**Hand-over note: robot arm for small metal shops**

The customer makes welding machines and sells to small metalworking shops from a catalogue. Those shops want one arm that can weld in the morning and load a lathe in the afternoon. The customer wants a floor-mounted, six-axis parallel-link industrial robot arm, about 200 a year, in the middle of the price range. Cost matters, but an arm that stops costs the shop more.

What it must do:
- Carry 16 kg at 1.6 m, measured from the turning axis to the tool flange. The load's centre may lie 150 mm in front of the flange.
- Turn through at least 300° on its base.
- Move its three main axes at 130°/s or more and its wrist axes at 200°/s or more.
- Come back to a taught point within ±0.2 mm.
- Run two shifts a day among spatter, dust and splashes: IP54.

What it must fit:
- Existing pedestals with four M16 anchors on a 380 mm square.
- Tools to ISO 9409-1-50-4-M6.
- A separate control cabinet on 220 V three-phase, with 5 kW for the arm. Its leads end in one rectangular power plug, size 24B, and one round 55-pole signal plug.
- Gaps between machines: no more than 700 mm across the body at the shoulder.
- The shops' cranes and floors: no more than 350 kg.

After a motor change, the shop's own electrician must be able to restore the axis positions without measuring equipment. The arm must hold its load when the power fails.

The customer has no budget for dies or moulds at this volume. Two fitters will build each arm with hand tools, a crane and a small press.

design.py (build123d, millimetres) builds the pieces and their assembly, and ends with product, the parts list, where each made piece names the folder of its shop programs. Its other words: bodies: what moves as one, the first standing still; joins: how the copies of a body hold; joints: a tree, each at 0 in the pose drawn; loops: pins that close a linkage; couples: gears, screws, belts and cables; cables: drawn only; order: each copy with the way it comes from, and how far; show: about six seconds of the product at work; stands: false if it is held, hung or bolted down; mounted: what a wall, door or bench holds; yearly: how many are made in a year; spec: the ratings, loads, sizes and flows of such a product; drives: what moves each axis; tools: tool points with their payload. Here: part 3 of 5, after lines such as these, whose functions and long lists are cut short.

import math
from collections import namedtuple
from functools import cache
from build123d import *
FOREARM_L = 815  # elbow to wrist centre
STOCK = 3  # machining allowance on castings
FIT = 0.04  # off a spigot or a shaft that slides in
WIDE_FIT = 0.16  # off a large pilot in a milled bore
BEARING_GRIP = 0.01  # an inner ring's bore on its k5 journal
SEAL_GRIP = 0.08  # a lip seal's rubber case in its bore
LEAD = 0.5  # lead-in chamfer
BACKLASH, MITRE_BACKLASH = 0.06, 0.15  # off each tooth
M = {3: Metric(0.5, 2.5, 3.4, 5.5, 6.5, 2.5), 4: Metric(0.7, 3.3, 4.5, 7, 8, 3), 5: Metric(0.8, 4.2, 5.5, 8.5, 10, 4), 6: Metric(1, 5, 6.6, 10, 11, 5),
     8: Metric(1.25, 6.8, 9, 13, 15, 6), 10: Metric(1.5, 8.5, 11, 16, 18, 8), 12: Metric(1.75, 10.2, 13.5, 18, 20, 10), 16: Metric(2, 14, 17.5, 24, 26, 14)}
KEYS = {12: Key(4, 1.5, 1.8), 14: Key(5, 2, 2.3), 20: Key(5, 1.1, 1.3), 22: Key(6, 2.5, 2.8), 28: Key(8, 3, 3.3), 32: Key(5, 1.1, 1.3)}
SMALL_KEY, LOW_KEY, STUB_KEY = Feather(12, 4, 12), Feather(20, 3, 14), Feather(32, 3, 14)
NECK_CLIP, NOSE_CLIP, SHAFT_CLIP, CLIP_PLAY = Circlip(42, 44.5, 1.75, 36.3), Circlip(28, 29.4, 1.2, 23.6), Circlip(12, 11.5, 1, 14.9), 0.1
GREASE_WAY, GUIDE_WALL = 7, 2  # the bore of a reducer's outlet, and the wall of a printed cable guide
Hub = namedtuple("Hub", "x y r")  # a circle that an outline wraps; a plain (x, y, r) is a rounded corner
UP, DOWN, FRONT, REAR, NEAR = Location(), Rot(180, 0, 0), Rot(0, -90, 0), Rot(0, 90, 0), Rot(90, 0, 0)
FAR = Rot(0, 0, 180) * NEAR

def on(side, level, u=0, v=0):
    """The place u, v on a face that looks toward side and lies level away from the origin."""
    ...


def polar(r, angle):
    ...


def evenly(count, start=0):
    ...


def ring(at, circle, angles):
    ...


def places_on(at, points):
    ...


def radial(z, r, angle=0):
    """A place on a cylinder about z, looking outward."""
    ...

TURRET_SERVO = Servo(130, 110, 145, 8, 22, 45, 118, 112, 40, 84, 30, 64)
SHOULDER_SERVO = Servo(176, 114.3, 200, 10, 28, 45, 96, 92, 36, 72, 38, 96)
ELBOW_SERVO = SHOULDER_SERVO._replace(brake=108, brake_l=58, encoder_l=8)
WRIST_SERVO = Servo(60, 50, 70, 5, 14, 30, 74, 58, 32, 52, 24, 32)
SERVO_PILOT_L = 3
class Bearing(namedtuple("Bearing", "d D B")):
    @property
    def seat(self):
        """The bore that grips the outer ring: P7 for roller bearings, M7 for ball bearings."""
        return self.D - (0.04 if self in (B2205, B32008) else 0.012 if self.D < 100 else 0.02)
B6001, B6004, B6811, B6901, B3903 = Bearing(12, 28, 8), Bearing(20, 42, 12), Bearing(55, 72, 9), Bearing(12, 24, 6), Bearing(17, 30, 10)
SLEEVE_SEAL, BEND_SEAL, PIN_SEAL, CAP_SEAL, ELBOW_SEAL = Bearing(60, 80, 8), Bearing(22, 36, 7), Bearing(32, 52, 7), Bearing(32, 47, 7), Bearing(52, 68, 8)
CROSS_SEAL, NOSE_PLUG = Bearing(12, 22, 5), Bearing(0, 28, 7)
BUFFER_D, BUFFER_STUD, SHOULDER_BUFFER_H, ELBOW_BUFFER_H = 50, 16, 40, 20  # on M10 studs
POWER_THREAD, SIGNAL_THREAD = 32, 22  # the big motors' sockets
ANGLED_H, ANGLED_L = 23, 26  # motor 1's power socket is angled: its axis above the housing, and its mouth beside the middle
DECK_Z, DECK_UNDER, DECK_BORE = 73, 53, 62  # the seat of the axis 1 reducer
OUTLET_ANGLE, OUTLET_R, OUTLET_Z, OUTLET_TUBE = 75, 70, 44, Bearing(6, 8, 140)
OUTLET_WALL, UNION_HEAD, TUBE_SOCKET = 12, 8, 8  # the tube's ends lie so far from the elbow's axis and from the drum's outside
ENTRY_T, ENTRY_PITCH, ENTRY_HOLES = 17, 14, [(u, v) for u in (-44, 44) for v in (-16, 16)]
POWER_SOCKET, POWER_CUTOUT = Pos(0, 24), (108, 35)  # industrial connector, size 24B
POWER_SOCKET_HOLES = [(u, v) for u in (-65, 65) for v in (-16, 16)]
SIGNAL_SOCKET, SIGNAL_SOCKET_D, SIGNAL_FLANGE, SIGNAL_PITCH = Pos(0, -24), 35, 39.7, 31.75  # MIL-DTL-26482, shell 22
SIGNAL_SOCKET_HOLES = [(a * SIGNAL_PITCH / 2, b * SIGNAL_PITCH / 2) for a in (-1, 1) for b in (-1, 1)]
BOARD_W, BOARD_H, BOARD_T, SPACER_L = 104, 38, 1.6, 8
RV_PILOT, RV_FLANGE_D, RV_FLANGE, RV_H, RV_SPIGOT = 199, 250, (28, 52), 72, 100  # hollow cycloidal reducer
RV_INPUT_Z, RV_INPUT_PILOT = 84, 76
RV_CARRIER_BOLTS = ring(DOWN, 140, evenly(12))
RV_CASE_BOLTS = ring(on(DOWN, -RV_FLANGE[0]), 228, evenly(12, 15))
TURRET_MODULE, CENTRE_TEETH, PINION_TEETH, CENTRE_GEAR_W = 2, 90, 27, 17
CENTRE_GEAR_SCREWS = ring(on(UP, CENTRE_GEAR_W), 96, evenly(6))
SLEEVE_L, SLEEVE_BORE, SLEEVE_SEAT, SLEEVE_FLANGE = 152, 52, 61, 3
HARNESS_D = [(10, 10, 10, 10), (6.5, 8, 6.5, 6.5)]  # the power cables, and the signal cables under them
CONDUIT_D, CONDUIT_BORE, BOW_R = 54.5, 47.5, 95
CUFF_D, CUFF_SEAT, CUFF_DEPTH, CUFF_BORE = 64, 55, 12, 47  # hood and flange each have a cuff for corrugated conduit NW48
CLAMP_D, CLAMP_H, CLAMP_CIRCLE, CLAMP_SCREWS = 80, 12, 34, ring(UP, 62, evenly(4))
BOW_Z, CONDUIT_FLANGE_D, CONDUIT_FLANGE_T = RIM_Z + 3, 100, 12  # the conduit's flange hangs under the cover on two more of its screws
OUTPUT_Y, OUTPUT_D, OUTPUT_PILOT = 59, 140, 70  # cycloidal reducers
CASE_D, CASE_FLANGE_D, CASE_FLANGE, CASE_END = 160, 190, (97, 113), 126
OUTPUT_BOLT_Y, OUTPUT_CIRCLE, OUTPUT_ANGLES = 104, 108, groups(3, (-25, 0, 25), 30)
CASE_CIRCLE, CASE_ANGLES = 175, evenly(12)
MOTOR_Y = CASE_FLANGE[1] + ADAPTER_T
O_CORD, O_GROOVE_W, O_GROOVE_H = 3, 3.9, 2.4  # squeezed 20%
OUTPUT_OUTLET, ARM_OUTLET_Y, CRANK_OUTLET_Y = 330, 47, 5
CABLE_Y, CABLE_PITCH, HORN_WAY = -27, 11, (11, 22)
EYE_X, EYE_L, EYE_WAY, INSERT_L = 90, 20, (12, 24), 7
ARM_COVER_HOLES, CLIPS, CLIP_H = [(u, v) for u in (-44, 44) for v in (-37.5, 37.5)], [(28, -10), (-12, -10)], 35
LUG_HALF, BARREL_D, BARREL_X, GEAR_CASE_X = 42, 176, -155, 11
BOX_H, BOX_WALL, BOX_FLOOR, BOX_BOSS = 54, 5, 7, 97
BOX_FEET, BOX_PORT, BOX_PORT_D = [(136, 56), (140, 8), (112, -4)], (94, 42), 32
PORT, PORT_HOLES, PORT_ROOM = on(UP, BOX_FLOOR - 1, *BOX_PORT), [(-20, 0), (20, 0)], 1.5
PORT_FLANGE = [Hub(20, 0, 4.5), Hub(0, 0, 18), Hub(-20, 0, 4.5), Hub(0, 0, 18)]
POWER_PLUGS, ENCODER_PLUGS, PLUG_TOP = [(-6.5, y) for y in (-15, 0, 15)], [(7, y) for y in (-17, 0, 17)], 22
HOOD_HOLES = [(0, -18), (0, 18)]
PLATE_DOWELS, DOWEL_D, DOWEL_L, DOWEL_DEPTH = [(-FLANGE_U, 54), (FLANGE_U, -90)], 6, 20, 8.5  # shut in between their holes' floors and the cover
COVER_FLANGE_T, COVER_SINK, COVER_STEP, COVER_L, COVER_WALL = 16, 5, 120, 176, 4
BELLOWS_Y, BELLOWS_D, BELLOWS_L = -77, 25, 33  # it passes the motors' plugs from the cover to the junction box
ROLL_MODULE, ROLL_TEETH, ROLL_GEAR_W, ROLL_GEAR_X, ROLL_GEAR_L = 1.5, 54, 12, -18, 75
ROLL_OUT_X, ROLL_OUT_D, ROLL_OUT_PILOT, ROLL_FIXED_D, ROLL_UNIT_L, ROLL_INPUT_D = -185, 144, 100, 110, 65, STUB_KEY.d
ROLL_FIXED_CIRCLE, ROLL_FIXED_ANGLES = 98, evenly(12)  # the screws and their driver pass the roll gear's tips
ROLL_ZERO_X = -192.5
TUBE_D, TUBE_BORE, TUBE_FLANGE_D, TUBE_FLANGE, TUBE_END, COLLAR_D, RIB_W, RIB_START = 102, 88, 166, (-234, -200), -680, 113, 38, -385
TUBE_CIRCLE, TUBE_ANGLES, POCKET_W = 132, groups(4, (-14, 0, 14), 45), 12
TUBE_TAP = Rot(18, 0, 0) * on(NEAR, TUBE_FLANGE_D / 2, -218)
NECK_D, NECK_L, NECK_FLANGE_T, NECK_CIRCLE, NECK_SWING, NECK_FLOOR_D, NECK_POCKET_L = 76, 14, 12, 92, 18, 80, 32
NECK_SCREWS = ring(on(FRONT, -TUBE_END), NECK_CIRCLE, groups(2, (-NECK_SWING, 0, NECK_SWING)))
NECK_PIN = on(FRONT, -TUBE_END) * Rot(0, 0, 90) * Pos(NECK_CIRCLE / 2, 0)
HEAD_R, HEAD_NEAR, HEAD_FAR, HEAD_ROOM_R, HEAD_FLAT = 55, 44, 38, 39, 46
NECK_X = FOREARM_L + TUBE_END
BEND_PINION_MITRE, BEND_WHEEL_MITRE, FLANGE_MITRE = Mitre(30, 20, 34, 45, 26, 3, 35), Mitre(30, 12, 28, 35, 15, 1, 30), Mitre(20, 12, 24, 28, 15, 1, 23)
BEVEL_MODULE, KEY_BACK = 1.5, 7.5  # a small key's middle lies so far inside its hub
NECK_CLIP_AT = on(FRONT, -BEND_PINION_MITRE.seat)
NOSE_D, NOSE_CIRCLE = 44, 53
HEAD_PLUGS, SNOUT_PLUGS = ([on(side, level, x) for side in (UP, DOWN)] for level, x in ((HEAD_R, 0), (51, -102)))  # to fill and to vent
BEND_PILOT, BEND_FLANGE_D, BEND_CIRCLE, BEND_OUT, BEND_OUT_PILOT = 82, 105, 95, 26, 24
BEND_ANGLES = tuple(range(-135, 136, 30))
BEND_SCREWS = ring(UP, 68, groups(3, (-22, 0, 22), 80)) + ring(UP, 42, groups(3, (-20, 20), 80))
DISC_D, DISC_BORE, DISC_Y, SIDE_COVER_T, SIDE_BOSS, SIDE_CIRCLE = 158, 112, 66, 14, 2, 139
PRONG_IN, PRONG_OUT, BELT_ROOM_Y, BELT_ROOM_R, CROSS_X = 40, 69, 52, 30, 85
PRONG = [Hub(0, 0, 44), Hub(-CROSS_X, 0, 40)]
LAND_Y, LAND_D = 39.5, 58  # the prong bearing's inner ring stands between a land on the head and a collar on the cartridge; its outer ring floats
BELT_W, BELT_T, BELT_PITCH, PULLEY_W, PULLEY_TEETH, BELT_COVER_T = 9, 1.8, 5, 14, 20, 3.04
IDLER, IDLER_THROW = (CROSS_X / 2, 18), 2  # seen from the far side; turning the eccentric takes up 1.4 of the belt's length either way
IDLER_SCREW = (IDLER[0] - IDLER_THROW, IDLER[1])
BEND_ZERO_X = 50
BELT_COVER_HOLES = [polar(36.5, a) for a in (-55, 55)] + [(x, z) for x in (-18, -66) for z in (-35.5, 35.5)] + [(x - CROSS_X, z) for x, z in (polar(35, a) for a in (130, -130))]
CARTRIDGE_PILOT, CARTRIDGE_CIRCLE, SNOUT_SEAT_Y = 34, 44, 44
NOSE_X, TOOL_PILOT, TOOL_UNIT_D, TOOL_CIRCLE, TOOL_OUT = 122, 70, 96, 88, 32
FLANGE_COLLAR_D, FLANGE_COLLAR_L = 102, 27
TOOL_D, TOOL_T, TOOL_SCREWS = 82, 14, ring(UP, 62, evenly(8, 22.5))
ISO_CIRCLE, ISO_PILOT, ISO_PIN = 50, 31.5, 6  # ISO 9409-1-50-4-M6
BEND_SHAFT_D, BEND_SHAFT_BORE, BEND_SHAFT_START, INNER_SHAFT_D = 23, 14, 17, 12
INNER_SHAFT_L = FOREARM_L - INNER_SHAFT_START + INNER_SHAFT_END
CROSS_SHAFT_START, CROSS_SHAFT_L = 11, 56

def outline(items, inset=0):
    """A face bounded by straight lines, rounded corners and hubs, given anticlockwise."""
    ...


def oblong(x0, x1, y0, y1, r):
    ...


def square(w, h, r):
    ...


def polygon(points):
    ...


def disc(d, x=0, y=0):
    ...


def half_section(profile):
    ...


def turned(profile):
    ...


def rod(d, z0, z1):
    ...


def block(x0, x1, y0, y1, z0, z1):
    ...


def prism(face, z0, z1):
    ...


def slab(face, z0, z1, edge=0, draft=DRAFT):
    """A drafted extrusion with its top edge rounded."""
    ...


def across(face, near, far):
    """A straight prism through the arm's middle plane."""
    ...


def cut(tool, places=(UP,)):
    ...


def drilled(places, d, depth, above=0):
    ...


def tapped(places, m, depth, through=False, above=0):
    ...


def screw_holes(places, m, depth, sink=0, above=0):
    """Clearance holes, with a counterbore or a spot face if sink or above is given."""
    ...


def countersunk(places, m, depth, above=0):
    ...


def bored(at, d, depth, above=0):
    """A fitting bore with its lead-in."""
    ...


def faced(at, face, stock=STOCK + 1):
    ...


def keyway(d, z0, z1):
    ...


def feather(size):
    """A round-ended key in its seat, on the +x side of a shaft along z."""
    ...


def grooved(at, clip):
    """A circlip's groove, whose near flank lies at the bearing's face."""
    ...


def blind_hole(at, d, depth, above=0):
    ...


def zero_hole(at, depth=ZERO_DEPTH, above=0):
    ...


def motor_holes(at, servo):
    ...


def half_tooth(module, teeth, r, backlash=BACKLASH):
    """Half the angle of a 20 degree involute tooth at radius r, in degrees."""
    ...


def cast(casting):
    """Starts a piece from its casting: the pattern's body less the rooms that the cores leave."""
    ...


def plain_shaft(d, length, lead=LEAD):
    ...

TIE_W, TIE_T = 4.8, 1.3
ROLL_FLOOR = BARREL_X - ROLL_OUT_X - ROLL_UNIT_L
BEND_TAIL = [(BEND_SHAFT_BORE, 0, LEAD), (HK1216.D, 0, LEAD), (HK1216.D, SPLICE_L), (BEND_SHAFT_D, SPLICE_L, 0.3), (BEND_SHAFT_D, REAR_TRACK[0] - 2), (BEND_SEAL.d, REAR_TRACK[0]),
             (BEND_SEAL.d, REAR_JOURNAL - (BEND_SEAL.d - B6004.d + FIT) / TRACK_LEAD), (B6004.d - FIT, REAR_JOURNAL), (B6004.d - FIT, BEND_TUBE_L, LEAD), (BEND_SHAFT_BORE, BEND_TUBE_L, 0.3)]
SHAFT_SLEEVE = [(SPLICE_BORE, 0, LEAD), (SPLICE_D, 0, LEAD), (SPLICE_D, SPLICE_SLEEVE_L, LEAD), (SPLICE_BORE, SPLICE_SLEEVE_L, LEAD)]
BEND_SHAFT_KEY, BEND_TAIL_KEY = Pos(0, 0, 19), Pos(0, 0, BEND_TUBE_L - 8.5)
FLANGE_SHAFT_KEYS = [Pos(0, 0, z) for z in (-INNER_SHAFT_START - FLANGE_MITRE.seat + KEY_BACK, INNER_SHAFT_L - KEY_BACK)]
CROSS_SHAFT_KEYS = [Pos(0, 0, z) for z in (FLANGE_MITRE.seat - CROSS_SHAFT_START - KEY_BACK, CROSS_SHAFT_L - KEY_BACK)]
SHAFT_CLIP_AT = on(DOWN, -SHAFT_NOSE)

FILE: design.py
@cache
def make_bend_shaft_tail():
    with BuildPart() as tail:
        revolve(half_section(BEND_TAIL), Axis.Z)
        cut(feather(LOW_KEY), [BEND_TAIL_KEY])
    return tail.part


@cache
def make_bend_shaft_sleeve():
    with BuildPart() as sleeve:
        revolve(half_section(SHAFT_SLEEVE), Axis.Z)
    return sleeve.part


FLANGE_SHAFT = plain_shaft(INNER_SHAFT_D, INNER_SHAFT_L)


@cache
def make_flange_shaft():
    with BuildPart() as shaft:
        revolve(half_section(FLANGE_SHAFT), Axis.Z)
        cut(feather(SMALL_KEY), FLANGE_SHAFT_KEYS)
        grooved(SHAFT_CLIP_AT, SHAFT_CLIP)
    return shaft.part


@cache
def make_cross_shaft():
    with BuildPart() as shaft:
        revolve(half_section(plain_shaft(INNER_SHAFT_D, CROSS_SHAFT_L)), Axis.Z)
        cut(feather(SMALL_KEY), CROSS_SHAFT_KEYS)
    return shaft.part


TUBE_ROOT_D, POCKET_CUTTER, POCKET_SWING = 112, 100, 6
POCKET_R = (TUBE_ROOT_D + POCKET_CUTTER) / 2 + 1.5


def swept_disc(d, radius, swing):
    """What a disc cutter takes as it swings to both sides of x."""
    with BuildSketch() as pocket:
        SlotArc(Edge.make_three_point_arc(*(polar(radius, a) for a in (-swing, 0, swing))), d)
    return pocket.face()


@cache
def forearm_tube_casting():
    front = TUBE_FLANGE[0]
    flare = REAR * turned([(0, RIB_START), (TUBE_D - 2, RIB_START), (TUBE_FLANGE_D - 4, front), (TUBE_FLANGE_D - 4, front + 8), (0, front + 8)])
    rib = slab(outline([(RIB_START - 20, -9, 2), (front + 12, -RIB_W / 2 - 3, 2), (front + 12, RIB_W / 2 + 3, 2), (RIB_START - 20, 9, 2)]), 0, 90, draft=3) & flare
    web = rib & block(-500, 0, -100, 100, 40, 100)
    with BuildPart() as body:
        add(REAR * turned([(0, TUBE_END - STOCK), (COLLAR_D - 4, TUBE_END - STOCK), (COLLAR_D, TUBE_END + 3), (COLLAR_D, TUBE_END + 23), (TUBE_D, TUBE_END + 34), (TUBE_D, RIB_START), (TUBE_ROOT_D, front - 7),
                           (TUBE_FLANGE_D - 6, front - 2), (TUBE_FLANGE_D, front + 2), (TUBE_FLANGE_D, ROLL_OUT_X + STOCK), (0, ROLL_OUT_X + STOCK)]))
        add([Rot(a, 0, 0) * web for a in evenly(4)])
    core = turned([(0, TUBE_END - 45), (COLLAR_D + 14, TUBE_END - 45), (COLLAR_D + 14, TUBE_END - STOCK), (NECK_D - 2 * STOCK, TUBE_END - STOCK), (NECK_D - 2 * STOCK, TUBE_END + 20), (TUBE_BORE, TUBE_END + 36), (TUBE_BORE, RIB_START),
                   (ROLL_OUT_PILOT - 2 * STOCK, front), (ROLL_OUT_PILOT - 2 * STOCK, ROLL_OUT_X + STOCK), (TUBE_FLANGE_D + 14, ROLL_OUT_X + STOCK), (TUBE_FLANGE_D + 14, ROLL_OUT_X + 45), (0, ROLL_OUT_X + 45)])
    return body.part, [REAR * core]


@cache
def make_forearm_tube():
    casting, root, end = forearm_tube_casting(), on(REAR, ROLL_OUT_X), on(FRONT, -TUBE_END)
    pocket = swept_disc(POCKET_CUTTER, POCKET_R, POCKET_SWING)
    with BuildPart() as tube:
        cast(casting)
        faced(root, disc(200))
        cut(turned([(ROLL_OUT_D - 2, 0), (200, 0), (200, TUBE_FLANGE[1] - ROLL_OUT_X), (ROLL_OUT_D - 2, TUBE_FLANGE[1] - ROLL_OUT_X)]), [root])
        bored(root, ROLL_OUT_PILOT, 7)
        screw_holes(ring(root, TUBE_CIRCLE, TUBE_ANGLES), 6, ROLL_OUT_X - TUBE_FLANGE[0])
        cut(prism(pocket, -POCKET_W, 0), [on(REAR, TUBE_FLANGE[0]) * Rot(0, 0, a) for a in evenly(4, 45)])
        faced(end, disc(130))
        bored(end, NECK_D, NECK_L + 2)
        tapped(NECK_SCREWS, 6, 16)
        drilled([NECK_PIN], DOWEL_D - 0.02, DOWEL_DEPTH)
        tapped([TUBE_TAP], 8, 13, above=1)
        zero_hole(on(UP, ROLL_OUT_D / 2 - 1, ROLL_ZERO_X), above=1)
    return tube.part


# ================================================================ wrist
NOSE_SCREWS = ring(on(FRONT, HEAD_FLAT), NOSE_CIRCLE, evenly(4, 45))
NECK_CUTTER, NECK_POCKETS = 63, [on(REAR, NECK_X - NECK_FLANGE_T) * Rot(0, 0, a) for a in evenly(2)]
NECK_POCKET_R = (NECK_FLOOR_D + NECK_CUTTER) / 2


def oval(x, w, h):
    return Wire.make_ellipse(w / 2, h / 2, Plane((x, 0, 0), x_dir=(0, 1, 0), z_dir=(1, 0, 0)))


@cache
def wrist_body_casting():
    end = NECK_X + NECK_L
    with BuildPart() as body:
        add(NEAR * slab(disc(2 * HEAD_R + 1), 0, HEAD_NEAR + STOCK, draft=1.2))
        add(FAR * slab(disc(2 * HEAD_R + 1), 0, LAND_Y + STOCK, draft=1.2))
        add(REAR * turned([(0, 25), (72, 25), (72, 74), (78, 88), (COLLAR_D - 9, NECK_X - NECK_FLANGE_T - 1), (COLLAR_D - 5, NECK_X - 2), (COLLAR_D - 5, NECK_X + STOCK), (NECK_D + 2 * STOCK, NECK_X + 7), (NECK_D + 2 * STOCK, end + STOCK), (0, end + STOCK)]))
    with BuildPart() as room:
        add(NEAR * rod(2 * HEAD_ROOM_R, -FLANGE_MITRE.seat, 85))
        add(block(-90, -HEAD_FLAT - STOCK, -55, 50, -36, 36))
        add(REAR * turned([(0, -85), (NOSE_D - 2 * STOCK - 2, -85), (NOSE_D - 2 * STOCK - 2, 0), (30, 0), (30, 70), (54, 82), (56, 110), (56, end + STOCK), (NECK_D + 24, end + STOCK), (NECK_D + 24, end + 35), (0, end + 35)]))
    return body.part, [room.part]


@cache
def make_wrist_body():
    casting, near, far, front = wrist_body_casting(), on(NEAR, HEAD_NEAR), on(FAR, LAND_Y), on(FRONT, HEAD_FLAT)
    pocket, joint = swept_disc(NECK_CUTTER, NECK_POCKET_R, NECK_SWING), Pos(FOREARM_L, 0, 0)
    with BuildPart() as head:
        cast(casting)
        for side in (near, far):
            faced(side, disc(2 * HEAD_R + 6))
        faced(on(FAR, HEAD_FAR), disc(2 * HEAD_R + 6).cut(disc(LAND_D)))
        faced(front, square(100, 120, 2), 12)
        bored(near, BEND_PILOT, 9)
        tapped(ring(near, BEND_CIRCLE, BEND_ANGLES), 4, 10)
        bored(far, CARTRIDGE_PILOT, LAND_Y - FLANGE_MITRE.seat + 1)
        tapped(ring(far, CARTRIDGE_CIRCLE, evenly(4, 45)), 4, LAND_Y - FLANGE_MITRE.seat + 1, through=True)
        bored(front, NOSE_D, HEAD_FLAT - FLANGE_MITRE.seat)
        drilled([NECK_CLIP_AT], B6004.seat, B6004.B, above=17)
        drilled([NECK_CLIP_AT], BEND_SEAL.D, B6004.B + 2 + BEND_SEAL.B)
        grooved(NECK_CLIP_AT, NECK_CLIP)
        zero_hole(on(FAR, HEAD_FAR, -BEND_ZERO_X))
        tapped(NOSE_SCREWS, 4, 15, through=True)
        tapped(HEAD_PLUGS, 10, HEAD_R - HEAD_ROOM_R + 1, through=True, above=1)
        end = NECK_X + NECK_L
        cut(turned([(0, end), (NECK_D - FIT, end, LEAD), (NECK_D - FIT, NECK_X), (130, NECK_X), (130, end + 10), (0, end + 10)]), [REAR])
        cut(prism(pocket, -NECK_POCKET_L, 0), NECK_POCKETS)
        screw_holes([joint * at * DOWN for at in NECK_SCREWS], 6, NECK_FLANGE_T)
        blind_hole(joint * NECK_PIN * DOWN, DOWEL_D + 0.02, DOWEL_L - DOWEL_DEPTH + 1)
    return head.part


NOSE_CAP_T, NOSE_FLOOR = 5, FLANGE_MITRE.seat - HEAD_FLAT
NOSE_CAP = [(25, NOSE_FLOOR), (25, NOSE_FLOOR - 2, LEAD), (NOSE_D - FIT, NOSE_FLOOR - 2, LEAD), (NOSE_D - FIT, 0), (64, 0), (64, NOSE_CAP_T, 1), (B6001.seat, NOSE_CAP_T, LEAD), (B6001.seat, NOSE_FLOOR)]
NOSE_CLIP_AT = on(UP, NOSE_FLOOR + B6001.B)


@cache
def make_nose_cap():
    with BuildPart() as cap:
        revolve(half_section(NOSE_CAP), Axis.Z)
        grooved(NOSE_CLIP_AT, NOSE_CLIP)
        countersunk(ring(on(UP, NOSE_CAP_T), NOSE_CIRCLE, evenly(4, 45)), 4, NOSE_CAP_T)
    return cap.part


# The cartridges' z is the level from the wrist's middle. A lip seal between the bearings keeps the grease off the belt.
CROSS_BEARINGS, CROSS_SEAL_Y = (FLANGE_MITRE.seat, BELT_ROOM_Y - B6901.B), 39
CARTRIDGE_SCREWS, HEAD_SINK, SNOUT_SINK = ring(on(UP, BELT_ROOM_Y), CARTRIDGE_CIRCLE, evenly(4, 45)), 6, 4.5


def cartridge_profile(seat, head):
    inner, outer = CROSS_BEARINGS
    return [(B6901.seat, inner, LEAD), (CARTRIDGE_PILOT - FIT, inner, LEAD), (CARTRIDGE_PILOT - FIT, seat), (B6811.d, seat, LEAD), *head, (B6901.seat, BELT_ROOM_Y, LEAD),
            (B6901.seat, outer), (CROSS_SEAL.D, outer, 0.3), (CROSS_SEAL.D, CROSS_SEAL_Y), (20, CROSS_SEAL_Y), (20, inner + B6901.B), (B6901.seat, inner + B6901.B)]


COLLAR_Y = LAND_Y + B6811.B + CLIP_PLAY
BEARING_CARTRIDGE = cartridge_profile(LAND_Y, [(B6811.d, COLLAR_Y), (LAND_D, COLLAR_Y), (LAND_D, BELT_ROOM_Y, LEAD)])
SNOUT_CARTRIDGE = cartridge_profile(SNOUT_SEAT_Y, [(B6811.d, BELT_ROOM_Y, LEAD)])


def bearing_cartridge(profile, seat, sink):
    with BuildPart() as cartridge:
        revolve(half_section(profile), Axis.Z)
        screw_holes(CARTRIDGE_SCREWS, 4, BELT_ROOM_Y - seat, sink)
    return cartridge.part


@cache
def make_bearing_cartridge():
    return bearing_cartridge(BEARING_CARTRIDGE, LAND_Y, HEAD_SINK)


@cache
def make_snout_cartridge():
    return bearing_cartridge(SNOUT_CARTRIDGE, SNOUT_SEAT_Y, SNOUT_SINK)


ECCENTRIC_FOOT, ECCENTRIC_H, ECCENTRIC_FLATS, ECCENTRIC_SINK = 3, 16, 13, 7
ECCENTRIC = [(0, 0), (20, 0, LEAD), (20, ECCENTRIC_FOOT), (B3903.d, ECCENTRIC_FOOT), (B3903.d, ECCENTRIC_H, LEAD), (0, ECCENTRIC_H)]
ECCENTRIC_SCREW, ECCENTRIC_NECK = on(UP, ECCENTRIC_H, -IDLER_THROW), ECCENTRIC_FOOT + B3903.B


@cache
def make_idler_eccentric():
    with BuildPart() as eccentric:
        revolve(half_section(ECCENTRIC), Axis.Z)
        cut(block(-10, 10, ECCENTRIC_FLATS / 2, 10, ECCENTRIC_NECK, ECCENTRIC_H), [Rot(0, 0, a) for a in evenly(2)])  # for a spanner
        screw_holes([ECCENTRIC_SCREW], 5, ECCENTRIC_H, ECCENTRIC_SINK)
    return eccentric.part


CROSS = Pos(-CROSS_X, 0, 0)
SWING_R = 61


@cache
def tilting_housing_casting():
    sections = [(-NOSE_X - STOCK, 100, 100, 0), (-NOSE_X + 12, 102, 102, 0), (-80, 122, 110, -7), (-40, 128, 132, -14)]
    nose = Solid.make_loft([Pos(0, y, 0) * oval(x, w, h) for x, w, h, y in sections])
    drafted = slab(oblong(-130, 100, 8 - DISC_Y, -HEAD_NEAR - 1, 1), 0, 90, draft=1.1)
    with BuildPart() as body:
        add(nose & block(-200, 0, -DISC_Y - STOCK, PRONG_OUT, -99, 99))
        add(across(outline([Hub(0, 0, DISC_D / 2), (-104, 42, 22), (-104, -42, 22)]), DISC_Y, 0) & drafted.fuse(drafted.mirror(Plane.XY)))
        add(NEAR * rod(DISC_D - 2, HEAD_NEAR + 2, DISC_Y + STOCK))
        add(across(outline(PRONG), -20, PRONG_OUT + STOCK))
        add(across(outline([Hub(0, 0, 38), Hub(BEND_ZERO_X, 0, 8)]), -20, BELT_ROOM_Y))
    with BuildPart() as gap:
        add(across(outline([(-SWING_R, -22, 12), (-86, -62, 4), (-86, -110, 4), (110, -110, 4), (110, 110, 4), (-86, 110, 4), (-86, 62, 4), (-SWING_R, 22, 12)]), HEAD_NEAR + 2, PRONG_IN))
        add(NEAR * rod(DISC_BORE, 0, DISC_Y + 30))
        add(NEAR * rod(DISC_D + 20, DISC_Y + STOCK, DISC_Y + 30))
    belt_room = across(outline([Hub(0, 0, BELT_ROOM_R), Hub(-CROSS_X, 0, BELT_ROOM_R)]), -BELT_ROOM_Y, PRONG_OUT + 20).fuse(
        across(outline(PRONG, -8), -PRONG_OUT - STOCK, PRONG_OUT + 30), FAR * rod(2 * BELT_ROOM_R - 0.2, 30, 60), FAR * Pos(*IDLER_SCREW) * rod(B3903.D + 2 * IDLER_THROW + 4, BELT_ROOM_Y, PRONG_OUT + 20))
    gear_room = FRONT * turned([(0, CROSS_X - 18), (40, CROSS_X - 18, 5), (56, CROSS_X + 12), (56, NOSE_X - 12), (TOOL_PILOT - 2 * STOCK, NOSE_X - 8), (TOOL_PILOT - 2 * STOCK, NOSE_X + STOCK), (116, NOSE_X + STOCK), (116, NOSE_X + 35), (0, NOSE_X + 35)])
    return body.part, [gap.part, belt_room, gear_room]


@cache
def make_tilting_housing():
    casting, near, far, front = tilting_housing_casting(), on(NEAR, DISC_Y), on(FAR, PRONG_OUT), on(FRONT, NOSE_X)
    with BuildPart() as housing:
        cast(casting)
        faced(near, square(240, 180, 2))
        bored(near, DISC_BORE + 4, 6)
        tapped(ring(near, SIDE_CIRCLE, evenly(12, 20)), 5, 11)
        bored(on(NEAR, -PRONG_IN), B6811.seat, B6811.B)
        faced(far, square(280, 120, 2))
        drilled([far], LAND_D + 4, PRONG_OUT - PRONG_IN)
        tapped(places_on(far, [(-x, z) for x, z in BELT_COVER_HOLES]), 4, 8)
        seat = CROSS * on(FAR, SNOUT_SEAT_Y)
        drilled([seat], B6811.d + 2, 0, above=10)
        bored(seat, CARTRIDGE_PILOT, SNOUT_SEAT_Y - 8)
        tapped(ring(seat, CARTRIDGE_CIRCLE, evenly(4, 45)), 4, 10)
        tapped([on(FAR, BELT_ROOM_Y, *IDLER_SCREW)], 5, BELT_ROOM_Y - PRONG_IN, through=True)
        zero_hole(on(FAR, BELT_ROOM_Y, -BEND_ZERO_X), BELT_ROOM_Y - PRONG_IN)
        faced(front, disc(200))
        bored(front, TOOL_PILOT, 7)
        tapped(ring(front, TOOL_CIRCLE, evenly(8, 22.5)), 4, 9)
        tapped(SNOUT_PLUGS, 10, 12, above=3)
        drilled(SNOUT_PLUGS, M[10].drill, 26)
    return housing.part


@cache
def make_belt_cover():
    with BuildPart() as cover:
        extrude(outline(PRONG), BELT_COVER_T)
        screw_holes(places_on(on(UP, BELT_COVER_T), BELT_COVER_HOLES), 4, BELT_COVER_T)
    return cover.part


SIDE_RECESS = HEAD_NEAR + BEND_OUT - DISC_Y
SIDE_COVER = [(0, SIDE_RECESS + 3), (BEND_OUT_PILOT, SIDE_RECESS + 3), (BEND_OUT_PILOT, SIDE_RECESS, LEAD), (90, SIDE_RECESS), (90, 0), (DISC_BORE - 2, 0), (DISC_BORE - 2, -4, LEAD), (DISC_BORE + 4 - WIDE_FIT, -4, LEAD), (DISC_BORE + 4 - WIDE_FIT, 0),
              (DISC_D - 6, 0), (DISC_D - 6, 6, 1.5), (126, 6), (124, 9), (110, 9), (108, SIDE_COVER_T, 2), (28, SIDE_COVER_T), (26, SIDE_COVER_T + SIDE_BOSS), (0, SIDE_COVER_T + SIDE_BOSS)]


@cache
def make_side_cover():
    with BuildPart() as cover:
        revolve(half_section(SIDE_COVER), Axis.Z)
        top = on(UP, SIDE_COVER_T)
        screw_holes(ring(on(UP, 6), SIDE_CIRCLE, evenly(12, 20)), 5, 6, 2)
        screw_holes([top * at for at in BEND_SCREWS], 5, SIDE_COVER_T - SIDE_RECESS, 5.5)
        tapped([top], 10, SIDE_COVER_T, through=True, above=SIDE_BOSS)
    return cover.part


TOOL_FLANGE_T = 7
FLANGE_COLLAR = [(TOOL_UNIT_D + 0.2, 1, LEAD), (FLANGE_COLLAR_D, 1, LEAD), (FLANGE_COLLAR_D, FLANGE_COLLAR_L, 1.5), (78.5, FLANGE_COLLAR_L, LEAD), (78.5, TOOL_FLANGE_T), (TOOL_UNIT_D + 0.2, TOOL_FLANGE_T)]


@cache
def make_flange_collar():
    with BuildPart() as collar:
        revolve(half_section(FLANGE_COLLAR), Axis.Z)
        screw_holes(ring(on(UP, FLANGE_COLLAR_L), TOOL_CIRCLE, evenly(8, 22.5)), 4, FLANGE_COLLAR_L - TOOL_FLANGE_T)
        zero_hole(radial(FLANGE_COLLAR_L - 8, FLANGE_COLLAR_D / 2, 90), 7, 1)  # a gauge with two pins joins it to the flange's
    return collar.part


TOOL_FLANGE = [(24, 0, LEAD), (TOOL_D - 6, 0), (TOOL_D, 3), (TOOL_D, TOOL_T, 1), (ISO_PILOT, TOOL_T, LEAD), (ISO_PILOT, TOOL_T - 6), (24, TOOL_T - 6)]


@cache
def make_tool_flange():
    with BuildPart() as flange:
        revolve(half_section(TOOL_FLANGE), Axis.Z)
        top = on(UP, TOOL_T)
        screw_holes([top * at for at in TOOL_SCREWS], 5, TOOL_T, 6)
        tapped(ring(top, ISO_CIRCLE, evenly(4, 45)), 6, TOOL_T, through=True)
        drilled(ring(top, ISO_CIRCLE, [0]), ISO_PIN, TOOL_T)
        zero_hole(radial(8, TOOL_D / 2, 90), 7, 1)
    return flange.part


# ================================================================ bought parts
def threads(places, m, depth, pitch=None, male=False):
    return [{"male": male, "d": m, "pitch": pitch or M[m].pitch, "from": list(at.position), "to": list((at * Pos(0, 0, -depth)).position)} for at in places]


def hexagon(flats):
    return polygon([polar(flats / math.sqrt(3), a) for a in evenly(6)])


def bought(*solids, less=()):
    with BuildPart() as part:
        add(list(solids))
        if less:
            add(list(less), mode=Mode.SUBTRACT)
    return part.part


@cache
def cap_screw(m, length):  # ISO 4762
    return bought(turned([(0, -length), (m, -length, 0.12 * min(m, 5)), (m, 0), (M[m].head, 0), (M[m].head, m, m / 10), (0, m)]), less=[prism(hexagon(M[m].key), 0.45 * m, m)])


@cache
def button_screw(m, length):  # ISO 7380
    return bought(turned([(0, -length), (m, -length, 0.12 * m), (m, 0), (1.9 * m, 0), (1.9 * m, 0.08 * m), (1.7 * m, 0.24 * m), (0.8 * m, 0.55 * m), (0, 0.55 * m)]), less=[prism(hexagon(0.62 * m), 0.2 * m, m)])


@cache
def sunk_screw(m, length):  # ISO 10642
    return bought(turned([(0, -length), (m, -length, 0.1 * m), (m, -0.62 * m), (2.24 * m, 0), (0, 0)]), less=[prism(hexagon(0.64 * m), -0.44 * m, 0)])


@cache
def set_screw(m, length):  # ISO 4026
    return bought(turned([(0, -length), (m, -length, 0.12 * m), (m, 0), (0, 0)]), less=[prism(hexagon(m / 2), -0.4 * length, 0)])


@cache
def make_grease_plug():  # its thread is tapered 1:16; drawn straight
    return bought(turned([(0, -8), (10, -8, 0.6), (10, 0), (0, 0)]), less=[prism(hexagon(5), -4, 0)])


@cache
def make_dowel():  # ISO 2338
    return bought(turned([(0, 0), (DOWEL_D, 0, 0.6), (DOWEL_D, DOWEL_L, 0.6), (0, DOWEL_L)]))


@cache
def make_diamond_pin():
    """Relieved along x, the line to the round dowel."""
    rhombus = polygon([(-2.4, 0), (0, -5), (2.4, 0), (0, 5)])
    return bought(make_dowel(), less=[rod(DOWEL_D + 1, DOWEL_DEPTH, DOWEL_L).cut(prism(rhombus, DOWEL_DEPTH, DOWEL_L))])


@cache
def washer(m, outside, t):
    return bought(rod(outside, 0, t), less=[rod(m + 0.4, 0, t)])


@cache
def o_ring(bore):
    return bought(Solid.make_torus((bore + O_CORD) / 2, O_CORD / 2))


def raceway(size, gap=0):
    """Where the inner ring with its rolling elements meets the outer ring."""
    if size in (B6001, B6004, B6901, B3903):
        return [(size.d + 0.32 * (size.D - size.d) + 4 * gap, z) for z in (0, size.B)]
    land, crown = (size.d + share * (size.D - size.d) + gap for share in (0.5, 0.75))
    return [(land, 0), (land, 0.2 * size.B), (crown, 0.4 * size.B), (crown, 0.6 * size.B), (land, 0.8 * size.B), (land, size.B)]


@cache
def inner_ring(size):
    bore = size.d - BEARING_GRIP
    return bought(turned([(bore, 0), *raceway(size), (bore, size.B)]))


@cache
def outer_ring(size):
    return bought(turned([(size.D, size.B, 0.3), (size.D, 0, 0.3), *raceway(size, 0.1)]))


@cache
def needle_bearing(size):
    return bought(turned([(size.d + 0.04, 0), (size.D, 0, 0.3), (size.D, size.B, 0.3), (size.d + 0.04, size.B)]))


@cache
def lip_seal(size):  # DIN 3760
    outside = size.D + SEAL_GRIP
    return bought(turned([(outside, 0), (outside, size.B, 0.4), (size.d + 3, size.B), (size.d, 2), (size.d + 3, 1), (size.d + 5, size.B - 2), (size.D - 3, size.B - 2), (size.D - 3, 0)]))


@cache
def make_nose_plug():
    return bought(turned([(NOSE_PLUG.D - 3, 0), (NOSE_PLUG.D, 0, 0.4), (NOSE_PLUG.D, NOSE_PLUG.B), (0, NOSE_PLUG.B), (0, NOSE_PLUG.B - 2), (NOSE_PLUG.D - 3, NOSE_PLUG.B - 2)]))


@cache
def make_insert():
    return bought(rod(6, -INSERT_L, 0), less=[rod(5, -INSERT_L, 0)])


@cache
def make_cable_tie():
    """It lies round the horn and over the cables; its z runs along them."""
    thick, wide = (size / 2 + GUIDE_WALL for size in HORN_WAY)
    loop = [(-thick, -wide, 5 + GUIDE_WALL), (4.5, -wide, 2), (4.5, wide, 2), (-thick, wide, 5 + GUIDE_WALL)]
    return bought(prism(outline(loop, -TIE_T), -TIE_W / 2, TIE_W / 2), block(-2.5, 3.5, wide, wide + 5.5, -4, 4), less=[prism(outline(loop), -TIE_W, TIE_W)])


@cache
def make_outlet_elbow():
    """A banjo: its bolt's thread points to -z, and its socket along x."""
    arm = on(REAR, 0, OUTLET_Z - DECK_UNDER)
    ways = [rod(OUTLET_TUBE.d, -8, 12), arm * rod(OUTLET_TUBE.d, 0, TUBE_SOCKET), arm * rod(OUTLET_TUBE.D, TUBE_SOCKET, 22), prism(hexagon(5), 14, 18)]
    return bought(turned([(0, -8), (10, -8, 0.6), (10, 0), (14, 0), (14, 18, 1), (0, 18)]), arm * rod(13, 0, 22), less=ways)


@cache
def make_outlet_union():
    body = turned([(0, -24), (13, -24), (13, -OUTLET_WALL), (16, -OUTLET_WALL, 1), (16, 0), (0, 0)])
    return bought(body, prism(hexagon(19), 0, UNION_HEAD), less=[rod(10, UNION_HEAD - 11, UNION_HEAD), rod(OUTLET_TUBE.d, -TUBE_SOCKET, 0), rod(OUTLET_TUBE.D, -24, -TUBE_SOCKET)])


@cache
def plain_tube(size):
    return bought(rod(size.D, 0, size.B), less=[rod(size.d, 0, size.B)])


@cache
def parallel_key(size):  # DIN 6885 A
    return bought(feather(size))


@cache
def circlip(clip):  # without its eyes
    return bought(turned([(clip.edge, 0), (clip.groove, 0), (clip.groove, clip.t), (clip.edge, clip.t)]), less=[block(0, clip.d, -clip.d / 8, clip.d / 8, 0, clip.t)])


@cache
def buffer(height):
    return bought(turned([(0, -BUFFER_STUD), (10, -BUFFER_STUD, 1), (10, 0), (BUFFER_D, 0), (BUFFER_D, height, 2), (0, height)]))


BUSH_L = 10
SLEEVE_LINER = Bearing(47, 51.6, SLEEVE_FLANGE + SLEEVE_L - 2 * BUSH_L)


@cache
def make_edge_bush():
    grip, bore = SLEEVE_BORE + 0.08, SLEEVE_LINER.d
    return bought(turned([(bore, -BUSH_L, LEAD), (grip, -BUSH_L, LEAD), (grip, 0), (58, 0), (58, 2), (bore, 2, 1.8)]))


def lane(column, row, pitch):
    """A cable's place across the harness and up it."""
    return (column - 1.5) * pitch, (0.5 - row) * pitch


@cache
def make_cable_entry():
    ways = [Pos(*lane(column, row, ENTRY_PITCH)) * rod(d, 0, ENTRY_T) for row, sizes in enumerate(HARNESS_D) for column, d in enumerate(sizes)]
    return bought(prism(square(102, 56, 6), 0, ENTRY_T), less=ways + [Pos(*p) * rod(M[5].clear, 0, ENTRY_T) for p in ENTRY_HOLES])

@cache
def make_lead_bellows():
    def foot(z, wall, way):
        return [(BELLOWS_D + 2, z - way * (wall + 2.5), 1), (BELLOWS_D + 2, z - way * wall), (BELLOWS_D, z - way * wall), (BELLOWS_D, z), (32, z), (32, z + way * 3)]

    folds = [(24 + 7 * (k % 2), 4.5 + 4 * k) for k in range(7)]
    low, high = foot(0, BOX_WALL + 0.5, 1), foot(BELLOWS_L, COVER_WALL + 0.5, -1)
    return bought(turned([(20, low[0][1]), *low, *folds, *high[::-1], (20, high[0][1]), *((d - 4, z) for d, z in folds[::-1])]))


def along_bow(angle):
    """A place on the conduit's middle line; its z runs toward the clamp."""
    return Pos(BOW_R, 0, BOW_Z) * Rot(0, angle, 0) * Pos(-BOW_R, 0)


@cache
def make_harness_conduit():  # without its corrugations
    ends = [along_bow(angle) * disc(CONDUIT_D).cut(disc(CONDUIT_BORE)) for angle in (0, 180)]
    with BuildPart() as conduit:
        revolve(ends[0], Axis((BOW_R, 0, BOW_Z), (0, 1, 0)), 180)
        extrude(ends, CUFF_DEPTH, dir=(0, 0, -1))
    return conduit.part


def clamp_way(column, row):
    """A cable's place in the harness clamp: with axis 1 at its zero, on the side on which it leaves the duct."""
    angle = 45 * (column - 1.5)
    return polar(CLAMP_CIRCLE / 2, 180 - angle if row else angle)


@cache
def make_harness_clamp():
    ways = [Pos(*clamp_way(column, row)) * rod(d, 0, CLAMP_H) for row, sizes in enumerate(HARNESS_D) for column, d in enumerate(sizes)]
    return bought(turned([(0, 0), (CLAMP_D, 0), (CLAMP_D, CLAMP_H, 1), (0, CLAMP_H)]), less=ways + [at * rod(M[4].clear, 0, CLAMP_H) for at in CLAMP_SCREWS])


@cache
def make_cable_clip():
    """Its foot is z = 0, and the cables run along x."""
    band = [Pos(0, 0, CLIP_H) * REAR * prism(square(10.4 + more, 20.4 + more, 5 + more / 2), -7, 7) for more in (6, 0)]
    return bought(rod(14, 0, CLIP_H - 6), band[0], less=[band[1], rod(5, 0, 12)])


@cache
def make_wrist_connector():
    """Drawn in one with the harness's plug behind it and the motors' plugs in front"""
    plugs = [Pos(*p) * prism(square(*size, 1), 3, PLUG_TOP) for places, size in ((POWER_PLUGS, (9.6, 13.8)), (ENCODER_PLUGS, (8.3, 15.8))) for p in places]
    return bought(prism(outline(PORT_FLANGE), 0, 3), rod(BOX_PORT_D - 1, -8, 0), prism(square(28, 52, 2), 3, 13), *plugs, less=[Pos(*p) * rod(M[4].clear, 0, 3) for p in PORT_HOLES])


@cache
def make_board_spacer():
    return bought(rod(3, -3, 0), prism(hexagon(5.5), 0, SPACER_L), less=[rod(3, 2, SPACER_L)])


SOCKET_BACK = 12


@cache
def make_power_socket():
    w, h = POWER_CUTOUT
    levers = [block(x - 5, x + 5, -20.5, 20.5, 12, 28) for x in (-52, 52)]
    holes = [Pos(*p) * rod(M[4].clear, 0, 4) for p in POWER_SOCKET_HOLES]
    return bought(prism(square(140, 43, 5), 0, 4), prism(square(118, 39, 5), 4, 29), prism(square(w - 2, h - 1, 2), -SOCKET_BACK, 0), *levers, less=[*holes, prism(square(w + 3, h - 1, 3), 20, 29)])


@cache
def make_signal_socket():
    holes = [Pos(*p) * rod(M[3].clear, 0, 2) for p in SIGNAL_SOCKET_HOLES]
    return bought(prism(square(SIGNAL_FLANGE, SIGNAL_FLANGE, 4), 0, 2), rod(SIGNAL_SOCKET_D, -SOCKET_BACK, 16), less=[*holes, rod(30, 6, 16).cut(block(13.5, 16, -1.5, 1.5, 0, 20))])


@cache
def make_user_connector():
    hood = outline([(-13, 3, 1), (13, 3, 1), (13, 30, 4), (-13, 30, 4)])
    body = Rot(0, 0, 90) * across(hood, 14, 14)
    spout = Pos(-4, 0, 24) * Rot(0, 52, 0) * turned([(0, 0), (26, 0), (26, 30), (21, 32), (21, 42, 2), (0, 42)])
    return bought(prism(square(36, 45, 6), 0, 3), body, spout, less=[Pos(*p) * rod(M[4].clear, 0, 3) for p in HOOD_HOLES])


# Servo motors: the flange's face is z = 0 and the shaft points along +z.
def servo_ends(servo):
    return -servo.body_l, -servo.body_l - servo.brake_l, -servo.body_l - servo.brake_l - servo.encoder_l


def rotor_profile(servo, journal=0, gap=0):
    body, brake, _ = servo_ends(servo)
    neck, core, disc_d = servo.shaft + 3 + journal, servo.rotor + 2 * gap, 0.7 * servo.brake + 2 * gap
    return [(0, 4), (neck, 4), (neck, -16 + gap), (core, -16 + gap), (core, body + 14 - gap), (neck, body + 14 - gap), (neck, body - 8 + gap), (disc_d, body - 8 + gap), (disc_d, body - 12 - gap),
            (10 + journal, body - 12 - gap), (10 + journal, brake - 2 + gap), (34 + 2 * gap, brake - 2 + gap), (34 + 2 * gap, brake - 4 - gap), (0, brake - 4 - gap)]


@cache
def servo_rotor(servo):
    key = KEYS[servo.shaft]
    fitted_key = block(0, servo.shaft / 2 + key.shaft, -key.w / 2 + 0.01, key.w / 2 - 0.01, 7, servo.shaft_l - 3)
    with BuildPart() as rotor:
        revolve(half_section(rotor_profile(servo)), Axis.Z)
        add([turned([(0, 4), (servo.shaft - 0.02, 4), (servo.shaft - 0.02, servo.shaft_l, LEAD), (0, servo.shaft_l)]), fitted_key])
        drilled([on(UP, servo.shaft_l)], end_screw(servo), 18)
    return rotor.part


def end_screw(servo):
    return 5 if servo.shaft < 20 else 8


def servo_sockets(servo):
    """The mouths of the power and encoder sockets, on the -y side. Motor 1's power socket stands on the brake's housing and looks sideways, past the harness conduit."""
    body, brake, _ = servo_ends(servo)
    if servo.frame == 176:
        return [on(NEAR, servo.frame / 2 + 10, 0, body + 17), on(NEAR, 66, 0, -150)]
    return [on(NEAR, servo.brake / 2 + ANGLED_H, 0, (body + brake) / 2) * on(FRONT, ANGLED_L), on(NEAR, servo.encoder / 2 + 22, 0, brake - 15)]


def screw_head(m):
    return rod(M[m].head, 0, 0.6 * m).cut(prism(hexagon(M[m].key), 0.2 * m, m))


def fluted(servo, size, r):
    """A square section with room for the flange's screws at its corners."""
    with BuildSketch() as section:
        add(square(size, size, r))
        add([at * disc(M[servo.screw].sink + servo.frame / 12) for at in motor_holes(UP, servo)], mode=Mode.SUBTRACT)
        add(disc(servo.circle + 2), mode=Mode.INTERSECT)
    return section.face()


@cache
def servo_stator(servo):
    half, body, flange, waist = servo.frame / 2, -servo.body_l, servo.frame / 11, servo.frame - 4
    holes, section = motor_holes(UP, servo), fluted(servo, waist, servo.frame / 8)
    with BuildPart() as stator:
        add(prism(square(servo.frame, servo.frame, servo.frame / 12), -round(flange), 0))
        add(rod(servo.pilot - FIT, 0, SERVO_PILOT_L))
        if servo.frame == 176:
            add(prism(section, -62, -round(flange)))
            add(turned([(0, -62), (waist - 3, -62), (waist - 3, -80), (waist - 7, -81), (waist - 7, body, 5), (0, body)]))
            add(block(-34, 34, 40, half - 1, body + 4, -62))
            cut(block(-1.5, 1.5, half - 5, half, body, -66), places_on(UP, [(x, 0) for x in range(-24, 25, 8)]))  # cooling fins
            cut(block(waist / 2 - 2, half, -1.5, 1.5, -62, -24), [Rot(0, 0, a) * Pos(0, y) for a in evenly(2) for y in range(-36, 37, 9)])
            add([at * screw_head(5) for at in ring(on(DOWN, -body), 144, evenly(4, 20 if servo is ELBOW_SERVO else 45))])
        else:
            add(prism(section, body, -round(flange)))
        if servo.frame == 176:
            add(servo_sockets(servo)[0] * rod(POWER_THREAD, -30, 0))
            add(servo_sockets(servo)[0] * prism(square(40, 34, 3), -34, -11))
        elif servo is WRIST_SERVO:
            add(block(-12, 12, -half - 9, -half + 3, body + 2, body + 20))
        screw_holes(holes, servo.screw, round(flange))
        revolve(half_section(rotor_profile(servo, 0.06, 0.6)), Axis.Z, mode=Mode.SUBTRACT)
    return stator.part


@cache
def servo_brake(servo):
    body, brake, _ = servo_ends(servo)
    section = fluted(servo, servo.brake, 5 if servo is ELBOW_SERVO else 16)
    with BuildPart() as housing:
        add(prism(section, brake, body))
        if servo is TURRET_SERVO:
            pad, back = on(NEAR, servo.brake / 2, 0, (body + brake) / 2), -ANGLED_L - POWER_THREAD / 2
            add([pad * prism(square(32, 32, 3), 0, 3), pad * rod(26, 0, ANGLED_H)])
            add(servo_sockets(servo)[0] * turned([(0, back), (POWER_THREAD, back, 2), (POWER_THREAD, 0), (0, 0)]))
        if servo is ELBOW_SERVO:
            add(servo_sockets(servo)[1] * rod(SIGNAL_THREAD, -14, 0).moved(Pos(0, 10, 0)))
        if servo.frame == 176:
            add([at * screw_head(4) for at in ring(on(DOWN, -brake), 100, evenly(4, 45))])
        revolve(half_section(rotor_profile(servo, 0.06, 0.6)), Axis.Z, mode=Mode.SUBTRACT)
    return housing.part


@cache
def servo_encoder(servo):
    _, brake, encoder = servo_ends(servo)
    with BuildPart() as cap:
        add(turned([(0, brake), (servo.encoder, brake), (servo.encoder, encoder, 2), (0, encoder)]))
        if servo.frame < 100:
            add(block(-9, 9, -servo.frame / 2 - 6, -servo.encoder / 2 + 4, brake - 14, brake - 2))
        elif servo is not ELBOW_SERVO:
            add(servo_sockets(servo)[1] * rod(SIGNAL_THREAD, -30, 0))
            add(servo_sockets(servo)[1] * prism(square(34, 26, 3), -34, -12))
        revolve(half_section(rotor_profile(servo, 0.06, 0.6)), Axis.Z, mode=Mode.SUBTRACT)
    return cap.part


def encoder_socket(servo):
    return servo_sockets(servo)[1] * Pos(0, 10 * (servo is ELBOW_SERVO), 0)


@cache
def motor_plug(d):
    return bought(turned([(d, -9), (d + 8, -9, 1), (d + 8, 5, 1), (d + 3, 5), (d + 3, 18), (d + 6, 18), (d + 6, 25), (20, 30), (12, 30), (12, 14), (0, 14), (0, 0), (d, 0)]))


def stage_way(angle, r, face, stage):
    """The grease's way between a face of the carrier and the cycloid stage's rim"""
    cut(rod(GREASE_WAY, min(face, stage - 4), max(face, stage + 4)), ring(UP, 2 * r, [angle]))
    cut(rod(GREASE_WAY - 1, 0, 20), [radial(stage, r, angle)])


# Hollow cycloidal reducer of axis 1: the carrier's face is z = 0.
@cache
def make_turret_reducer_carrier():
    with BuildPart() as carrier:
        add(turned([(SLEEVE_SEAT, -5), (RV_SPIGOT - FIT, -5, LEAD), (RV_SPIGOT - FIT, 0), (180, 0), (180, 26), (166, 26), (166, 54), (180, 54), (180, 62), (88, 62), (88, 55), (76.1, 55), (76.1, 26), (SLEEVE_SEAT, 26)]))
        drilled(RV_CARRIER_BOLTS, 12, 24)
        cut(rod(2 * OUTLET_R + 8, 58, 62).cut(rod(2 * OUTLET_R - 8, 58, 62)))
        stage_way(OUTLET_ANGLE + 180, OUTLET_R, 62, 50)
        stage_way(OUTLET_ANGLE, OUTLET_R, 0, 30)
    return carrier.part


@cache
def make_turret_reducer_case():
    low, high = RV_FLANGE
    with BuildPart() as case:
        add(turned([(180.1, 8), (RV_PILOT - FIT, 8, 1), (RV_PILOT - FIT, low), (RV_FLANGE_D, low, 1), (RV_FLANGE_D, high, 1), (RV_PILOT - WIDE_FIT, high), (RV_PILOT - WIDE_FIT, RV_H, 1), (130, RV_H), (130, 69), (76.1, 69), (76.1, 62.5), (180.1, 62.5),
                    (180.1, 53.9), (168, 53.9), (168, 26.1), (180.1, 26.1)]))
        screw_holes(RV_CASE_BOLTS, 10, high - low)
        drilled(ring(on(UP, RV_H), 2 * OUTLET_R, evenly(4)), GREASE_WAY, 10)
    return case.part


@cache
def make_turret_reducer_input():
    with BuildPart() as sleeve:
        add(turned([(63, 26.1), (76, 26.1), (76, 56), (86, 56), (86, 62.4), (76, 62.4), (76, 69.1), (112, 69.1), (112, RV_INPUT_Z), (RV_INPUT_PILOT - FIT, RV_INPUT_Z), (RV_INPUT_PILOT - FIT, RV_INPUT_Z + 8, LEAD), (63, RV_INPUT_Z + 8)]))
        drilled([on(UP, RV_INPUT_Z - CENTRE_GEAR_W) * at for at in CENTRE_GEAR_SCREWS], 6, 13)
    return sleeve.part


# Cycloidal reducer of axes 2 and 3: z is the level from the arm's middle.
@cache
def make_shoulder_reducer_case():
    low, high = CASE_FLANGE
    with BuildPart() as case:
        add(turned([(OUTPUT_D + 0.1, 66), (CASE_D - FIT, 66, 1), (CASE_D - FIT, low), (CASE_FLANGE_D, low, 1), (CASE_FLANGE_D, high, 1), (CASE_D - FIT, high), (CASE_D - FIT, CASE_END, 1), (OUTPUT_D + 0.1, CASE_END),
                    (OUTPUT_D + 0.1, 101.9), (132, 101.9), (132, 80.1), (OUTPUT_D + 0.1, 80.1)]))
        screw_holes(ring(on(UP, high), CASE_CIRCLE, CASE_ANGLES), 8, high - low)
    return case.part


@cache
def make_shoulder_reducer_carrier():
    with BuildPart() as carrier:
        add(turned([(0, OUTPUT_Y - 5), (OUTPUT_PILOT - FIT, OUTPUT_Y - 5, LEAD), (OUTPUT_PILOT - FIT, OUTPUT_Y), (OUTPUT_D, OUTPUT_Y), (OUTPUT_D, 80), (130, 80), (130, 102), (OUTPUT_D, 102), (OUTPUT_D, 120), (42.1, 120), (42.1, 78), (0, 78)]))
        screw_holes(ring(on(UP, 120), OUTPUT_CIRCLE, OUTPUT_ANGLES), 12, 120 - OUTPUT_Y, 120 - OUTPUT_BOLT_Y)
        stage_way(OUTPUT_OUTLET - 120, OUTPUT_CIRCLE / 2, 120, 98)
        stage_way(OUTPUT_OUTLET, OUTPUT_CIRCLE / 2, OUTPUT_Y, 84)
    return carrier.part


@cache
def make_shoulder_reducer_input():
    top, floor, bore = MOTOR_Y - 4.1, MOTOR_Y - SHOULDER_SERVO.shaft_l - 2, SHOULDER_SERVO.shaft
    return bought(turned([(0, 78.1), (42, 78.1, 1), (42, top, 1), (bore, top, LEAD), (bore, floor), (0, floor)]), less=[Rot(0, 0, 180) * keyway(SHOULDER_SERVO.shaft, floor, top)])


# Hollow strain-wave unit of axis 4: z = 0 is the barrel's front face, and +z points to the wrist.
ROLL_OUT = BARREL_X - ROLL_OUT_X
ROLL_INPUT_END = BARREL_X - ROLL_GEAR_X + ROLL_GEAR_L - 20
ROLL_FIXED_TAPS, ROLL_OUT_TAPS = ring(on(DOWN, -ROLL_FLOOR), ROLL_FIXED_CIRCLE, ROLL_FIXED_ANGLES), ring(on(UP, ROLL_OUT), TUBE_CIRCLE, TUBE_ANGLES)


@cache
def make_roll_reducer_fixed():
    with BuildPart() as spline:
        add(turned([(46.1, ROLL_FLOOR), (ROLL_FIXED_D - FIT, ROLL_FLOOR, LEAD), (ROLL_FIXED_D - FIT, 12), (116, 12), (116, 22), (82, 22), (82, ROLL_FLOOR + 8), (46.1, ROLL_FLOOR + 8)]))
        drilled(ROLL_FIXED_TAPS, 6, 16)
    return spline.part


@cache
def make_roll_reducer_output():
    with BuildPart() as flange:
        add(turned([(46.1, ROLL_OUT + 5), (46.1, 24), (79, 24), (79, ROLL_FLOOR + 10), (81, ROLL_FLOOR + 10), (81, 22.1), (116.1, 22.1), (116.1, 11.9), (ROLL_FIXED_D + 0.1, 11.9), (ROLL_FIXED_D + 0.1, 8), (ROLL_OUT_D, 8, LEAD), (ROLL_OUT_D, ROLL_OUT, LEAD),
                    (ROLL_OUT_PILOT - FIT, ROLL_OUT), (ROLL_OUT_PILOT - FIT, ROLL_OUT + 5, LEAD)]))
        drilled(ROLL_OUT_TAPS, 6, 15)
    return flange.part


@cache
def make_roll_reducer_input():
    end, shoulder = ROLL_INPUT_END, ROLL_INPUT_END + 20.5
    shaft = turned([(26, end), (ROLL_INPUT_D - FIT, end, LEAD), (ROLL_INPUT_D - FIT, shoulder), (46, shoulder), (46, ROLL_FLOOR + 8.1), (78.5, ROLL_FLOOR + 8.1), (78.5, ROLL_FLOOR + 24), (46, ROLL_FLOOR + 24),
                    (46, ROLL_OUT + 4), (30, ROLL_OUT + 4), (30, shoulder + 10), (26, shoulder + 2)])
    return bought(shaft, Pos(0, 0, end + 10) * Rot(0, 0, 180) * feather(STUB_KEY))


# Strain-wave units of axes 5 and 6: z = 0 is the seat of the fixed flange, and the input shaft points to -z.
Wave = namedtuple("Wave", "pilot pilot_l flange flange_t body out out_pilot circle angles reach bevel_seat")
BEND_WAVE = Wave(BEND_PILOT, 8, BEND_FLANGE_D, 8, 86, BEND_OUT, BEND_OUT_PILOT, BEND_CIRCLE, BEND_ANGLES, HEAD_NEAR - 18, HEAD_NEAR - BEND_WHEEL_MITRE.seat)
TOOL_WAVE = Wave(TOOL_PILOT, 6, TOOL_UNIT_D, TOOL_FLANGE_T, 78, TOOL_OUT, 24, TOOL_CIRCLE, tuple(evenly(8, 22.5)), NOSE_X - CROSS_X - 11, NOSE_X - CROSS_X - FLANGE_MITRE.seat)
BEND_TAPS, TOOL_TAPS = [on(UP, BEND_OUT) * at for at in BEND_SCREWS], [on(UP, TOOL_OUT) * at for at in TOOL_SCREWS]


@cache
def wave_fixed(unit):
    top, bore = unit.out - 3, unit.body - 8
    with BuildPart() as spline:
        add(turned([(16.1, -unit.pilot_l), (unit.pilot - FIT, -unit.pilot_l, LEAD), (unit.pilot - FIT, 0), (unit.flange, 0, LEAD), (unit.flange, unit.flange_t, LEAD), (unit.body, unit.flange_t), (unit.body, top, LEAD), (bore - 1.9, top), (bore - 1.9, top - 4),
                    (bore + 0.1, top - 4), (bore + 0.1, top - 10), (bore - 1.9, top - 10), (bore - 1.9, 10), (bore - 14, 10), (bore - 14, 0), (16.1, 0)]))
        screw_holes(ring(on(UP, unit.flange_t), unit.circle, unit.angles), 4, unit.flange_t)
    return spline.part


@cache
def wave_output(unit):
    top, bore = unit.out - 3, unit.body - 8
    with BuildPart() as flange:
        add(turned([(0, 12), (bore - 17, 12), (bore - 17, 1), (bore - 15, 1), (bore - 15, 10.1), (bore - 2, 10.1), (bore - 2, top - 9.9), (bore, top - 9.9), (bore, top - 4.1), (bore - 2, top - 4.1), (bore - 2, top + 0.1), (bore + 2, top + 0.1), (bore + 2, unit.out),
                    (unit.out_pilot - FIT, unit.out), (unit.out_pilot - FIT, unit.out + 2.5, LEAD), (0, unit.out + 2.5)]))
        drilled(BEND_TAPS if unit is BEND_WAVE else TOOL_TAPS, 5, 12)
        if unit is BEND_WAVE:
            cut(rod(6, 12, unit.out + 3))  # grease way from the side cover's plug
    return flange.part


@cache
def wave_input(unit):
    shaft = turned([(0, -unit.reach), (INNER_SHAFT_D - 0.02, -unit.reach, LEAD), (INNER_SHAFT_D - 0.02, -unit.bevel_seat), (16, -unit.bevel_seat), (16, 0.1), (unit.body - 25.5, 0.1), (unit.body - 25.5, 9), (16, 9), (16, 11.9), (0, 11.9)])
    return bought(shaft, Pos(0, 0, -unit.bevel_seat - KEY_BACK) * feather(SMALL_KEY))


# Stock mitre gears: the apex is the origin, and the hub points along +z.
def mitre_screw(size):
    return radial(size.screw, size.hub / 2)


def over_key(hub, bore):
    """The length of a set screw's thread between a hub's outside and its keyway."""
    return (hub - bore) / 2 - KEYS[bore].hub


@cache
def mitre_gear(size):
    teeth, bore, hub, seat, step, step_l, _ = size
    m, r, lean = BEVEL_MODULE, BEVEL_MODULE * teeth / 2, math.sqrt(0.5)
    virtual, inner = teeth / lean, 1 - 0.27
    on_back = lambda h: (2 * (r + h * lean), r - h * lean)
    tip, root = on_back(m), on_back(-1.6 * m)
    flank = [(h, 180 / teeth - half_tooth(m, virtual, m * virtual / 2 + h, MITRE_BACKLASH) / lean) for h in (-1.25 * m, -0.6 * m, 0, 0.55 * m, 1.15 * m)]
    gap = [Vector(*polar(on_back(h)[0] / 2, 180 / teeth + s * a), on_back(h)[1]) for s in (-1, 1) for h, a in flank[::s]]
    gap = [p * (2 * r / (Vector(*polar(1, 180 / teeth), 1).dot(p))) for p in gap]
    tooth_gap = Solid.make_loft([Wire.make_polygon([p * k for p in gap]) for k in (inner - 0.08, 1.08)], ruled=True)
    face = root[1] * inner
    with BuildPart() as gear:
        add(turned([(bore, face), (root[0] * inner, face), (tip[0] * inner, tip[1] * inner), tip, root, (hub, root[1]), (hub, seat - step_l), (step, seat - step_l), (step, seat), (bore, seat)]))
        cut(tooth_gap, [Rot(0, 0, a) for a in evenly(teeth)])
        cut(keyway(bore, 0, seat))
        drilled([mitre_screw(size)], 4, hub / 2 - bore / 2, above=1)
    return gear.part


PULLEY_D = PULLEY_TEETH * BELT_PITCH / math.pi - 1.14
PULLEY_SCREW = radial(PULLEY_W / 2, PULLEY_D / 2)
